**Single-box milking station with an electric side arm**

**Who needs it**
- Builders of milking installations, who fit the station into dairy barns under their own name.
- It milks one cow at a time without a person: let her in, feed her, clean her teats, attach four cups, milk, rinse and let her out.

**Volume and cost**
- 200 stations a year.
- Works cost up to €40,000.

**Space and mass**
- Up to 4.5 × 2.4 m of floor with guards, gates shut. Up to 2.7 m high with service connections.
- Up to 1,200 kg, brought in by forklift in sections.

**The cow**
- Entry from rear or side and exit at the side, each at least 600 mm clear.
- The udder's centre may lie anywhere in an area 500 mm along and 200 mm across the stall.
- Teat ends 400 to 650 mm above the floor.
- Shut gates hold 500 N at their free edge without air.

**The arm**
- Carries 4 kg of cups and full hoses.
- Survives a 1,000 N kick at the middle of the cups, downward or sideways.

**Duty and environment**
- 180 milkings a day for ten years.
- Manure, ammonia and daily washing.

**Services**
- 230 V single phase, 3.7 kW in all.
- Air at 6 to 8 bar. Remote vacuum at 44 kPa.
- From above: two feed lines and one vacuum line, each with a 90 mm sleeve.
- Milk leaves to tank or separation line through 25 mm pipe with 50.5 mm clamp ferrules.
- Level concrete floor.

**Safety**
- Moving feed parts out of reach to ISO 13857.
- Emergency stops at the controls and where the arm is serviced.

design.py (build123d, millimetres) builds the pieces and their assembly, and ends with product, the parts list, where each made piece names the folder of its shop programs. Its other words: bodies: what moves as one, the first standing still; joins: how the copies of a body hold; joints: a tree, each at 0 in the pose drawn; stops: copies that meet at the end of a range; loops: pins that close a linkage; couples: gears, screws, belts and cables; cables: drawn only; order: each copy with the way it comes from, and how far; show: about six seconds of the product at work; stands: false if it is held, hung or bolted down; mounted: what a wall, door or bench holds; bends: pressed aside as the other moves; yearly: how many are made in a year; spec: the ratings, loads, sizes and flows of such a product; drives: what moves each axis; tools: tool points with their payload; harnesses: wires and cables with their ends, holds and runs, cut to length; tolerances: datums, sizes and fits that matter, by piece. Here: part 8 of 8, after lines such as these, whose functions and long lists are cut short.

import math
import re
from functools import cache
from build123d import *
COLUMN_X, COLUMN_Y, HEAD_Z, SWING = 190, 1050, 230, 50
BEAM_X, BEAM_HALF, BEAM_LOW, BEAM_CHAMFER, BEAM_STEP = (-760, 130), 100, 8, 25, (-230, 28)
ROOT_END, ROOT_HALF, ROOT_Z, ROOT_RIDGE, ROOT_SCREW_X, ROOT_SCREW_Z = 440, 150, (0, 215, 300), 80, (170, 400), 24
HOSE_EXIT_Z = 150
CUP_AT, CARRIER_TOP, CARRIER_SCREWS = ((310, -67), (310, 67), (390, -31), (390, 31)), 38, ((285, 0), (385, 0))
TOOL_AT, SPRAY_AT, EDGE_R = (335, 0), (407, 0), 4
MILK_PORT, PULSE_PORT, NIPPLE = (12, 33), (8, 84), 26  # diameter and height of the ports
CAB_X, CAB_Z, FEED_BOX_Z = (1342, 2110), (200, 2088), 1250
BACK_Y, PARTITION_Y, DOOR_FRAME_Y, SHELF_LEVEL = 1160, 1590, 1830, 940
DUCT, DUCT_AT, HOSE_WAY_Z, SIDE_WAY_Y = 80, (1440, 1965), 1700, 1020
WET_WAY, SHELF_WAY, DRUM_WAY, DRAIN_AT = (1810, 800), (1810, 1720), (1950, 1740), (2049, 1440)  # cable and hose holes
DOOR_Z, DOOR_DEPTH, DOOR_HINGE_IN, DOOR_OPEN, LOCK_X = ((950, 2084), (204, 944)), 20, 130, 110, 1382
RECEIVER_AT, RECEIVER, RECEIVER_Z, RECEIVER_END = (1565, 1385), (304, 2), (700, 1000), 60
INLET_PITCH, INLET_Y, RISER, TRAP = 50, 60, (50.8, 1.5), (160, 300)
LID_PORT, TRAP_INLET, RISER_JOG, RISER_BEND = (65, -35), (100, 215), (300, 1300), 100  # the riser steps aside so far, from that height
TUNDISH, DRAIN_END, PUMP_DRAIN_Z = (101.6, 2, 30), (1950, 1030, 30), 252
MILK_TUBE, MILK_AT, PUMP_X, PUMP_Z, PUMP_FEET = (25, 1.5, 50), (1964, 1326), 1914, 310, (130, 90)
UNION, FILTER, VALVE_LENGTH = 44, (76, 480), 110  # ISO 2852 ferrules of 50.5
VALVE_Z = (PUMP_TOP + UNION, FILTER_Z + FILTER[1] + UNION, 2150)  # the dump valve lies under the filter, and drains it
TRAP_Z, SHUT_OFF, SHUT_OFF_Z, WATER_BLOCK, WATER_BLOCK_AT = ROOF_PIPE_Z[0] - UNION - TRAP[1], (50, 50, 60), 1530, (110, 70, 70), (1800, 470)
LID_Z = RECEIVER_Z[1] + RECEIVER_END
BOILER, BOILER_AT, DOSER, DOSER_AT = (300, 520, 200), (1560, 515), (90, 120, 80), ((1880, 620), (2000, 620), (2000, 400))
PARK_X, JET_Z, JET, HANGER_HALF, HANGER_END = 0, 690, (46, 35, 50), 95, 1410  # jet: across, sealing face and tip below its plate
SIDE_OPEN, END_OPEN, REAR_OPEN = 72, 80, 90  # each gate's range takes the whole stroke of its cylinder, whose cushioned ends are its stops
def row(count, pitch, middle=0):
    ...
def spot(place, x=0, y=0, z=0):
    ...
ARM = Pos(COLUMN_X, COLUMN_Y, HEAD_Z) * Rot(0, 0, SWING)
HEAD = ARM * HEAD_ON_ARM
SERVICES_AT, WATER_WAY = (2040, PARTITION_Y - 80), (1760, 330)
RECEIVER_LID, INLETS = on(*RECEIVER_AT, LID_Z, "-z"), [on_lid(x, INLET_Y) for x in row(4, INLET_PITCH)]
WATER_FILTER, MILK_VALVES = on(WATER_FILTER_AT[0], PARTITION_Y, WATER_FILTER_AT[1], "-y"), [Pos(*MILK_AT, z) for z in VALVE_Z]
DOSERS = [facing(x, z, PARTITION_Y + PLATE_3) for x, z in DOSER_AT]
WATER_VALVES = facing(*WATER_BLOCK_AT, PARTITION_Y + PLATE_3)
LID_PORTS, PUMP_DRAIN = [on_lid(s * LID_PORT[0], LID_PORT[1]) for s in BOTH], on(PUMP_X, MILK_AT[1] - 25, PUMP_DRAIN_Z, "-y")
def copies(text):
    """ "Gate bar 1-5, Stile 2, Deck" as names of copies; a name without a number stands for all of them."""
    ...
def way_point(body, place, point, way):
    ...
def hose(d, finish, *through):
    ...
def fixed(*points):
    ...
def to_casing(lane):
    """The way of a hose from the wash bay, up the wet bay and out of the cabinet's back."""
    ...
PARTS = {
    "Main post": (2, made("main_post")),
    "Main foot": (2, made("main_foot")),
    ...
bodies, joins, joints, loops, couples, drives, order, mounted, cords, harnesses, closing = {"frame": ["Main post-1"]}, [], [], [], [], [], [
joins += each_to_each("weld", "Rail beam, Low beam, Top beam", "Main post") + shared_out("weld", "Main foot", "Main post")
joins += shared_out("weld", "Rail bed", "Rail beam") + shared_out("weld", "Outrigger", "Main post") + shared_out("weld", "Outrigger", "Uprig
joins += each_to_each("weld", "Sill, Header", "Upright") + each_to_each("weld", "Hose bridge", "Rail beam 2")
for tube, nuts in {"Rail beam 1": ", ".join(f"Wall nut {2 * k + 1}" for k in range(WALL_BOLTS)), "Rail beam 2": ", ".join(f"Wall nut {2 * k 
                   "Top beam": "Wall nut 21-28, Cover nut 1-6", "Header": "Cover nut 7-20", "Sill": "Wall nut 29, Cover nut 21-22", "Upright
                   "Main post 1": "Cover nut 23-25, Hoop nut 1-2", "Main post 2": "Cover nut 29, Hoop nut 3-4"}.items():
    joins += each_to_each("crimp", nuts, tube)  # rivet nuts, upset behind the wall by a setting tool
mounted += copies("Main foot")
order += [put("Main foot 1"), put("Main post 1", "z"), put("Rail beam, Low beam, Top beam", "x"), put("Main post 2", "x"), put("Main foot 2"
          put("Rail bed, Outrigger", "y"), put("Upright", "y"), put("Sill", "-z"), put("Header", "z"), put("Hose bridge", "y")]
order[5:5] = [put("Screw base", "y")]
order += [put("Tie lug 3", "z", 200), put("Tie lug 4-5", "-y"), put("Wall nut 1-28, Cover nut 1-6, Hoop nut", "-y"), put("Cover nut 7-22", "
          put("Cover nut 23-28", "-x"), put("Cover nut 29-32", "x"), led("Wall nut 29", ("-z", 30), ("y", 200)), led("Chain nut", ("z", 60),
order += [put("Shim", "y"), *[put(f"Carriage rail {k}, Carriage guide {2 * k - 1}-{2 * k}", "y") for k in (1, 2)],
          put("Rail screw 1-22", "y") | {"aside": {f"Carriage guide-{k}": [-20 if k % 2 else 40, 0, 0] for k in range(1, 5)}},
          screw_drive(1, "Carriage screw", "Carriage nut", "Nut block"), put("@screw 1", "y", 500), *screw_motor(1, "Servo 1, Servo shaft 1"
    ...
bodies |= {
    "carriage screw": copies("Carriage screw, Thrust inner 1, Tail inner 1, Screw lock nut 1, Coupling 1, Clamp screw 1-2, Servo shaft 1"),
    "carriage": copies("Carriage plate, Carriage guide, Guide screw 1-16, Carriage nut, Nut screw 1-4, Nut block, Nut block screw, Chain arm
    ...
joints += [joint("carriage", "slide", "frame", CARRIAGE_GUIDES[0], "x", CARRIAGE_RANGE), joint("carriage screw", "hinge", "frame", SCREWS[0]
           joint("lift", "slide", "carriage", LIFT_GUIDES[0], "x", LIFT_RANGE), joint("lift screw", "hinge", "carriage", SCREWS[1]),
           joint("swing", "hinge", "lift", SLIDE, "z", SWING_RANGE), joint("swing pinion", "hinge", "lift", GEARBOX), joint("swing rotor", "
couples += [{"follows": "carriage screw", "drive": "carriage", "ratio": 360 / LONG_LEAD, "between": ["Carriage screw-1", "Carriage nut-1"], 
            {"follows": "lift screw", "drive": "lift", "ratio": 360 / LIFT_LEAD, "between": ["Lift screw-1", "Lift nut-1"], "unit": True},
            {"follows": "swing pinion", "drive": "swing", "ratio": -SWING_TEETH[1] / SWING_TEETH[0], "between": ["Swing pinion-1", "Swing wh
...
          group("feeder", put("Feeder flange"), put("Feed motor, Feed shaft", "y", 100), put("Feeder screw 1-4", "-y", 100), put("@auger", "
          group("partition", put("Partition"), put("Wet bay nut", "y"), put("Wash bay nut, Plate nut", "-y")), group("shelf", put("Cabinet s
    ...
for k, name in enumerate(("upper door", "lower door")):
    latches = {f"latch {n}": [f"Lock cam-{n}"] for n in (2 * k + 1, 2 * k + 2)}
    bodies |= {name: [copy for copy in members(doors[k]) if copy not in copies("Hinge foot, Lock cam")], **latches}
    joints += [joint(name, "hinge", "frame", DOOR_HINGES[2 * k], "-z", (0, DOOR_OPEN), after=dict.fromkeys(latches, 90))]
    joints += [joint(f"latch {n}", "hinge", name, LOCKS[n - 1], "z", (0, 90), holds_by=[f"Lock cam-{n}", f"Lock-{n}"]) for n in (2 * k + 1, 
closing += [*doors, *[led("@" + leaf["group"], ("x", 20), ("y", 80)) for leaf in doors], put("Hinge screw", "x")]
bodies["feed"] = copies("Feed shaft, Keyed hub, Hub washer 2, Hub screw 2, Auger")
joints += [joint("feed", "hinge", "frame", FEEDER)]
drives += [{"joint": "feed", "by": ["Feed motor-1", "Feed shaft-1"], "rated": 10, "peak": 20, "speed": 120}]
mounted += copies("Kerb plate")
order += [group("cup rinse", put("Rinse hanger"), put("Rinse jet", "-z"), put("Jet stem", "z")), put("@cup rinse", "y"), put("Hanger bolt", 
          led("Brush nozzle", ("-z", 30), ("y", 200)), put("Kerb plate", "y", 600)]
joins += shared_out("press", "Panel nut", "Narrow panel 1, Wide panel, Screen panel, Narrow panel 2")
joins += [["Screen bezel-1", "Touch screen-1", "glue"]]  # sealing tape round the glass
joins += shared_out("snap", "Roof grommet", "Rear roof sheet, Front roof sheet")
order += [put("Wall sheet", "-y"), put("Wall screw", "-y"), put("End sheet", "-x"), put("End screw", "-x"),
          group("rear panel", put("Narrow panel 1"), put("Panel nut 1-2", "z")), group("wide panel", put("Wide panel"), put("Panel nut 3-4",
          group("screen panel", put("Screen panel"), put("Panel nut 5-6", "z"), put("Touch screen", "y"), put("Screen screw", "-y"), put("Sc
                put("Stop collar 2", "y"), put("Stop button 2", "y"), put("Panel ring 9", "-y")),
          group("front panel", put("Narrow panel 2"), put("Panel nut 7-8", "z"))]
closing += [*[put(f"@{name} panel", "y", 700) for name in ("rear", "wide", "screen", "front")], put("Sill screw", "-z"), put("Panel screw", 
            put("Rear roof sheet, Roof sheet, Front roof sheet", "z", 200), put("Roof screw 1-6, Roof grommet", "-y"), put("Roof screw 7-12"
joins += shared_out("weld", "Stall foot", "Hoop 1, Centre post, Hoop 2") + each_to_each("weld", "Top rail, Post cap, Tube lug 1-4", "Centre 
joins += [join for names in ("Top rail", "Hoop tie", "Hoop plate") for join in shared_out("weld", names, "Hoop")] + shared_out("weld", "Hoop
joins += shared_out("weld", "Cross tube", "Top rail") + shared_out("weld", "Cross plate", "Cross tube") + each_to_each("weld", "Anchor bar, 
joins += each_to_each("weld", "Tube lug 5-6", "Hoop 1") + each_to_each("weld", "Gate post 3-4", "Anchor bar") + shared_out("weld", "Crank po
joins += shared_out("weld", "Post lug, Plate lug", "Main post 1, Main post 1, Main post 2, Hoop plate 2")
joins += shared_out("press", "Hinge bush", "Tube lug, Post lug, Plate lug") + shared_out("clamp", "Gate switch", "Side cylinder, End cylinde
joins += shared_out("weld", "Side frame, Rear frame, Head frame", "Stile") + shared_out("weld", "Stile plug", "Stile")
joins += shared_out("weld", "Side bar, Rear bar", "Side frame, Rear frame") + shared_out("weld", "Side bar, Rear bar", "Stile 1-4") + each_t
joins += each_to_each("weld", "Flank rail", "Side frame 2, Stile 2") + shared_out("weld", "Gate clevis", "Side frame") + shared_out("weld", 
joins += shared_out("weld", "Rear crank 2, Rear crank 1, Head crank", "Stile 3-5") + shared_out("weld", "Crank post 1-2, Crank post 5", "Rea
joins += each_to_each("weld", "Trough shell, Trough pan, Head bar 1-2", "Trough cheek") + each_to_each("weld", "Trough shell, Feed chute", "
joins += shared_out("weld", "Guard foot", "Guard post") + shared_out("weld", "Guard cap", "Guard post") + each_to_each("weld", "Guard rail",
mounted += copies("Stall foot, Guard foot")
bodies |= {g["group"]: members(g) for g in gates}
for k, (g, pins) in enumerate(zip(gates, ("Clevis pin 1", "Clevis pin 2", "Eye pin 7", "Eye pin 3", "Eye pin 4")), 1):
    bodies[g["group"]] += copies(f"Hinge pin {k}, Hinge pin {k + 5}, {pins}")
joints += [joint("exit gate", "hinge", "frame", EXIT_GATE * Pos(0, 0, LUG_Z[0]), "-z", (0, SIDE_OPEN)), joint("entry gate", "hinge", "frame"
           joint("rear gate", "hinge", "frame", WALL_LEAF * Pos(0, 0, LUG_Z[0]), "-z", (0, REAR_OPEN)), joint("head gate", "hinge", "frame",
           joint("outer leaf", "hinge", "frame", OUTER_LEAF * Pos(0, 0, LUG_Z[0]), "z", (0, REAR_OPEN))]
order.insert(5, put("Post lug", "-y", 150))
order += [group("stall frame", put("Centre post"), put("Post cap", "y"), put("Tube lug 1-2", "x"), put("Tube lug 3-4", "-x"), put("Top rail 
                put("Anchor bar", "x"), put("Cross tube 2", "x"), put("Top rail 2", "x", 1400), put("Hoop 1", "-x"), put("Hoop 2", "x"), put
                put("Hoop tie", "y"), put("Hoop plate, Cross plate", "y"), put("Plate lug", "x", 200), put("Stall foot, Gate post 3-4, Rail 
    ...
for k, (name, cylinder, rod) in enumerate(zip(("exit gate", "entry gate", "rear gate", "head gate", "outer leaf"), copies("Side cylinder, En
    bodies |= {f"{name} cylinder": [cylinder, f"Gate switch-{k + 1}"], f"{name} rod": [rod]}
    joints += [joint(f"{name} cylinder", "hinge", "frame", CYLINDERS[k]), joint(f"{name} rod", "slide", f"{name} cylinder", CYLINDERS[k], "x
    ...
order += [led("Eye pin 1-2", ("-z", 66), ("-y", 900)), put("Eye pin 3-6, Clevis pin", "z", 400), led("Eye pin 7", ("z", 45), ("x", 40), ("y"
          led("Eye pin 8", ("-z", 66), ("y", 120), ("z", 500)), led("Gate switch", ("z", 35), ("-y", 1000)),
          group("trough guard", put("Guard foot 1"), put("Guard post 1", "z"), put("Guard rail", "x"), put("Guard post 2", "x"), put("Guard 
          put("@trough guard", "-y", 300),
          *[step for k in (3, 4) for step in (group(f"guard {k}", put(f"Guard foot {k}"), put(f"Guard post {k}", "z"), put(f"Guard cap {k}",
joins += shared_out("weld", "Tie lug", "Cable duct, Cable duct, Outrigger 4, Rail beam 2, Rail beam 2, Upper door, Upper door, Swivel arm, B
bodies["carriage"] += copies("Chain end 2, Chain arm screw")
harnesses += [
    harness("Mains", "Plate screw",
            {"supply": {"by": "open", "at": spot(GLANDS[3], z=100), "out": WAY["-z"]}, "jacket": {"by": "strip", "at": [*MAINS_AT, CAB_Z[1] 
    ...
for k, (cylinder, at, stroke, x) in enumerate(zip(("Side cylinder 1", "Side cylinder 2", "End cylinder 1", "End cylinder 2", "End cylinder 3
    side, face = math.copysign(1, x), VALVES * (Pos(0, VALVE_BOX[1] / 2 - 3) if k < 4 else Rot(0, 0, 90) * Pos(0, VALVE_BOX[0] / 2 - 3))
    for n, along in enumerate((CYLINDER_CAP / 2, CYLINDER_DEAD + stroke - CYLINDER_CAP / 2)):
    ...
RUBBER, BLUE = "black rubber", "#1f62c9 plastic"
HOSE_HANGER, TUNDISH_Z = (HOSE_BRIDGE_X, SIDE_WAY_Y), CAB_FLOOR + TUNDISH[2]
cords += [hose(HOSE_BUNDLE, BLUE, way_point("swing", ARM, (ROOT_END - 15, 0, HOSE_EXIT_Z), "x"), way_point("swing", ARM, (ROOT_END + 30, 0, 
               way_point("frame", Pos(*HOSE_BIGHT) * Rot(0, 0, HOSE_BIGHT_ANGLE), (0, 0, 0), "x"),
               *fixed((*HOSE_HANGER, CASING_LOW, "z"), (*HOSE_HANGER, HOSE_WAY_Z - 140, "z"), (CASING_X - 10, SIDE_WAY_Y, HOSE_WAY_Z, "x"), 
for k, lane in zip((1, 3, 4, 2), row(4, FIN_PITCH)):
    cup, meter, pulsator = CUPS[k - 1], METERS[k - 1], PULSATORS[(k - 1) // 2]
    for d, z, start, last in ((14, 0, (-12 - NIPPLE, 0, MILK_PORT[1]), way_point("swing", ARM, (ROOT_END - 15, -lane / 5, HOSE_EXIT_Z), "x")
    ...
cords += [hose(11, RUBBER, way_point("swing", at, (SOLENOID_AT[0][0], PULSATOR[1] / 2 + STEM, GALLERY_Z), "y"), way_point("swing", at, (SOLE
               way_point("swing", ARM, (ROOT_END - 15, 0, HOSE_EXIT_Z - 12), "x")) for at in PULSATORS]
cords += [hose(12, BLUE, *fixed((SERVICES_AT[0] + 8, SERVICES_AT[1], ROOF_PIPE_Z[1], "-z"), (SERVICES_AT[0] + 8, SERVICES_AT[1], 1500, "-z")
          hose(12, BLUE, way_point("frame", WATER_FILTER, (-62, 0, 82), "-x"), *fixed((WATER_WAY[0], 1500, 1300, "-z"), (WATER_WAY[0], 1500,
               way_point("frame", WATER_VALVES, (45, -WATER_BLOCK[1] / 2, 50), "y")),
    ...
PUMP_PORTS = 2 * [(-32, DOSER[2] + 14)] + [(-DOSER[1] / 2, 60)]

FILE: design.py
cords += [hose(6, "clear", *fixed((DRUM_WAY[0] + x, DRUM_WAY[1], CAB_Z[0] - 60, "z"), (DRUM_WAY[0] + x, DRUM_WAY[1], CAB_Z[0] + 50, "z")), way_point("frame", at, (-14, *port), "y"))
          for x, at, port in zip(row(3, 10), DOSERS, PUMP_PORTS)]
cords += [hose(6, "clear", way_point("frame", at, (14, *PUMP_PORTS[0]), "-y"), way_point("frame", WATER_VALVES, (-WATER_BLOCK[0] / 2, y, 55), "x")) for y, at in zip((20, 0), DOSERS)]
cords += [hose(6, "clear", way_point("frame", DOSERS[2], (14, *PUMP_PORTS[2]), "-y"), *to_casing(16)),
          hose(6, "clear", *[way_point("swing", ARM, point, "-x") for point in ((ROOT_END - 15, 0, HOSE_EXIT_Z + 12), (BEAM_X[1], 20, 105), (BEAM_X[0] + 20, 0, 40))],
               *[way_point("swing", HEAD, (x, 0, CARRIER_TOP + 8), "x") for x in (0, SPRAY_AT[0] - 7)])]
# The pulsators take their vacuum from the trap. The first and second milk valves dump to the drain; the third parts the farm's tank and separation lines.
cords += [hose(16, RUBBER, *fixed((RECEIVER_AT[0], RECEIVER_AT[1] - TRAP[0] / 2 - NIPPLE, TRAP_Z + TRAP[1] / 2, "-y"), (1500, 1235, 1770, "-z"), (DUCT_AT[0], BACK_Y + 10, HOSE_WAY_Z + 14, "-y")))]
cords += [hose(32, RUBBER, way_point("frame", at, (0, 55, VALVE_LENGTH / 2), "y"), *fixed((x, DRAIN_AT[1], z - 70, "-z"), (x, DRAIN_AT[1], TUNDISH_Z, "-z")))
          for at, x, z in zip(MILK_VALVES, row(2, 34, DRAIN_AT[0]), VALVE_Z)]
# Trap and pump drain into the tundish; the manifold's fourth valve washes receiver, trap and riser.
cords += [hose(20, RUBBER, *fixed((*RECEIVER_AT, TRAP_Z, "-z"), (1850, 1230, 1400, "-z"), (DRAIN_AT[0], DRAIN_AT[1] - 160, 700, "-z"), (DRAIN_AT[0] + 12, DRAIN_AT[1] - 30, TUNDISH_Z, "-z"))),
          hose(20, RUBBER, way_point("frame", PUMP_DRAIN, (44, 0, 30), "x"), *fixed((DRAIN_AT[0] - 12, DRAIN_AT[1] - 30, PUMP_DRAIN_Z - 7, "y"))),
          hose(12, BLUE, way_point("frame", WATER_VALVES, (-8, -WATER_BLOCK[1] / 2, 50), "-y"), *fixed((WATER_WAY[0] - 8, PARTITION_Y, WATER_WAY[1] - 8, "-y"), (RECEIVER_AT[0], 1520, 430, "-x"), (1362, 1350, 700, "z"), (1362, 1350, LID_Z, "z")),
               way_point("frame", LID_PORTS[0], (0, 0, NIPPLE), "-z")),
          hose(12, BLUE, *fixed((1362, 1350, LID_Z, "z"), (1362, 1350, TRAP_Z + 100, "z"), (RECEIVER_AT[0] - TRAP[0] / 2 - NIPPLE, RECEIVER_AT[1], TRAP_Z + TRAP_INLET[1], "x")))]
# The boiler's safety valve discharges through a hose that falls all the way, behind the milk pump, and ends open over the tundish
cords += [hose(12, RUBBER, *fixed((BOILER_AT[0] + BOILER[0] / 2, PARTITION_Y + 50, WATER_WAY[1], "x"), (WATER_WAY[0] - 1, PARTITION_Y, WATER_WAY[1] - 17, "-y"), (WATER_WAY[0] + 35, PARTITION_Y - 35, 305, "x"),
                                  (PUMP_X - 65, PARTITION_Y - 18, 300, "x"), (PUMP_X + 65, PARTITION_Y - 18, 290, "x"), (DRAIN_AT[0], DRAIN_AT[1] + 30, TUNDISH_Z, "-z")))]


PARKED = {"swing": -SWING, "carriage": PARK_X - COLUMN_X}
show = [{"move": {"brush swivel": 135, "lift": -120, "carriage": 80}, "seconds": 1}, {"move": {"brush 1": -1440, "carriage": 170}, "seconds": 1, "steady": True},
        {"move": {"brush swivel": 0, "carriage": 0}, "seconds": 0.8}, {"move": {"lift": 60}, "seconds": 0.6},
        {"move": {"lift": -60, **{f"cord {k}": 120 for k in range(1, 5)}}, "seconds": 0.8}, {"move": {f"cord {k}": 0 for k in range(1, 5)}, "seconds": 0.6},
        {"move": PARKED, "seconds": 1.4}, {"move": {"lift": 160, "exit gate": SIDE_OPEN, "head gate": END_OPEN}, "seconds": 1.6},
        {"move": {"exit gate": 0, "head gate": 0, "entry gate": SIDE_OPEN, "rear gate": REAR_OPEN, "outer leaf": REAR_OPEN, "feed": -360}, "seconds": 1.6},
        {"move": {"entry gate": 0, "rear gate": 0, "outer leaf": 0, "lift": 0}, "seconds": 1.4}, {"move": {"swing": 0, "carriage": 0}, "seconds": 1.4}]
order += closing

product = {
    "name": "Single-box milking robot with an electric side arm",
    "yearly": 200,
    "pieces": {name: entry for name, (_, entry) in PARTS.items()},
    "bodies": bodies, "joins": joins, "joints": joints, "loops": loops, "couples": couples, "drives": drives,
    "stops": [{"joint": name, "at": DOOR_OPEN, "between": copies(f"{name.capitalize()}, Hinge foot {k}")} for name, k in (("upper door", 1), ("lower door", 3))],
    "bends": [["Energy chain-1", copy] for copy in copies("Chain end 2, Chain arm screw, Chain arm")],
    # 230 V 16 A: gland on the roof pipe, terminals and RCBO; fused on to both supplies, the inverter (milk pump) and contactor K2 (boiler).
    #   The supply, the mounting plate, the body, both doors and the boiler each have an earth wire on a screw or stud of its own.
    # 48 V 20 A: drive supply, through contactors K1 and K3 in series to three servo drives; one hybrid cable each carries motor, encoder and brake (Field).
    #   A shunt regulator on the drives' side of the contactors takes what the axes feed back when they brake or lower.
    # 24 V 15 A: control supply and fuse block, to the drives' logic, the safety relay, the valve board and the controller.
    #   The controller's load rail (feed, swivel and brush motors, cord and gate valves, air dump valve) also runs through K1 and K3.
    #   Valve board: three milk valves and the two pumps for wash chemicals (Wet bay).
    #   Controller: feed motor, water valves, drain valve, spray pump, vacuum sensor and quarter meters (Wet bay); screen, gate valves, cow sensor, swing encoder and arm node (Field).
    #   Quarter meters: each works its shut-off valve; the first also reads the receiver's level probe.
    #   Gate valves: five cylinders, each with a switch that reports its gate shut.
    #   Arm node: laser, swivel motor and brush motor (Arm), both pulse boards with their solenoids, and four 5/2 valves that pull and pay out the cords.
    # Stop: two channels each from the buttons on the door and over the screen, and from the pad under the arm, to the safety relay.
    #   It calls the drives' quick stop, and 0.3 s later drops K1, K3 and the inverter; the lift brake sets, and the dump valve vents gates and cords.
    #   It resets only when both contactors have opened. It also tells the controller, which shuts off the cups' vacuum.
    "cables": cords, "harnesses": harnesses, "order": order, "show": show,
    # Housing and shelf are screwed to the lift plate with the backlash set; each dowel hole is then reamed through both pieces, which stay a marked set.
    "tolerances": {"together": [["Lift plate", "Swing housing"], ["Lift plate", "Gearbox shelf"]]},
    "tools": [{"on": "Cup carrier-1", "at": spot(HEAD, *TOOL_AT, CARRIER_TOP), "payload_kg": 4}],
    "spec": {"grams": 1000000, "volts": 230, "watts": 3700, "hot": {"Boiler-1": 90},
             "flows": [{"of": "milk", "bar": 0.44, "in": spot(INLETS[0], z=NIPPLE - 3), "out": [*MILK_AT, VALVE_Z[2] + VALVE_LENGTH + UNION - 3], "bore": 9}]},
    "stands": False, "mounted": mounted,
}
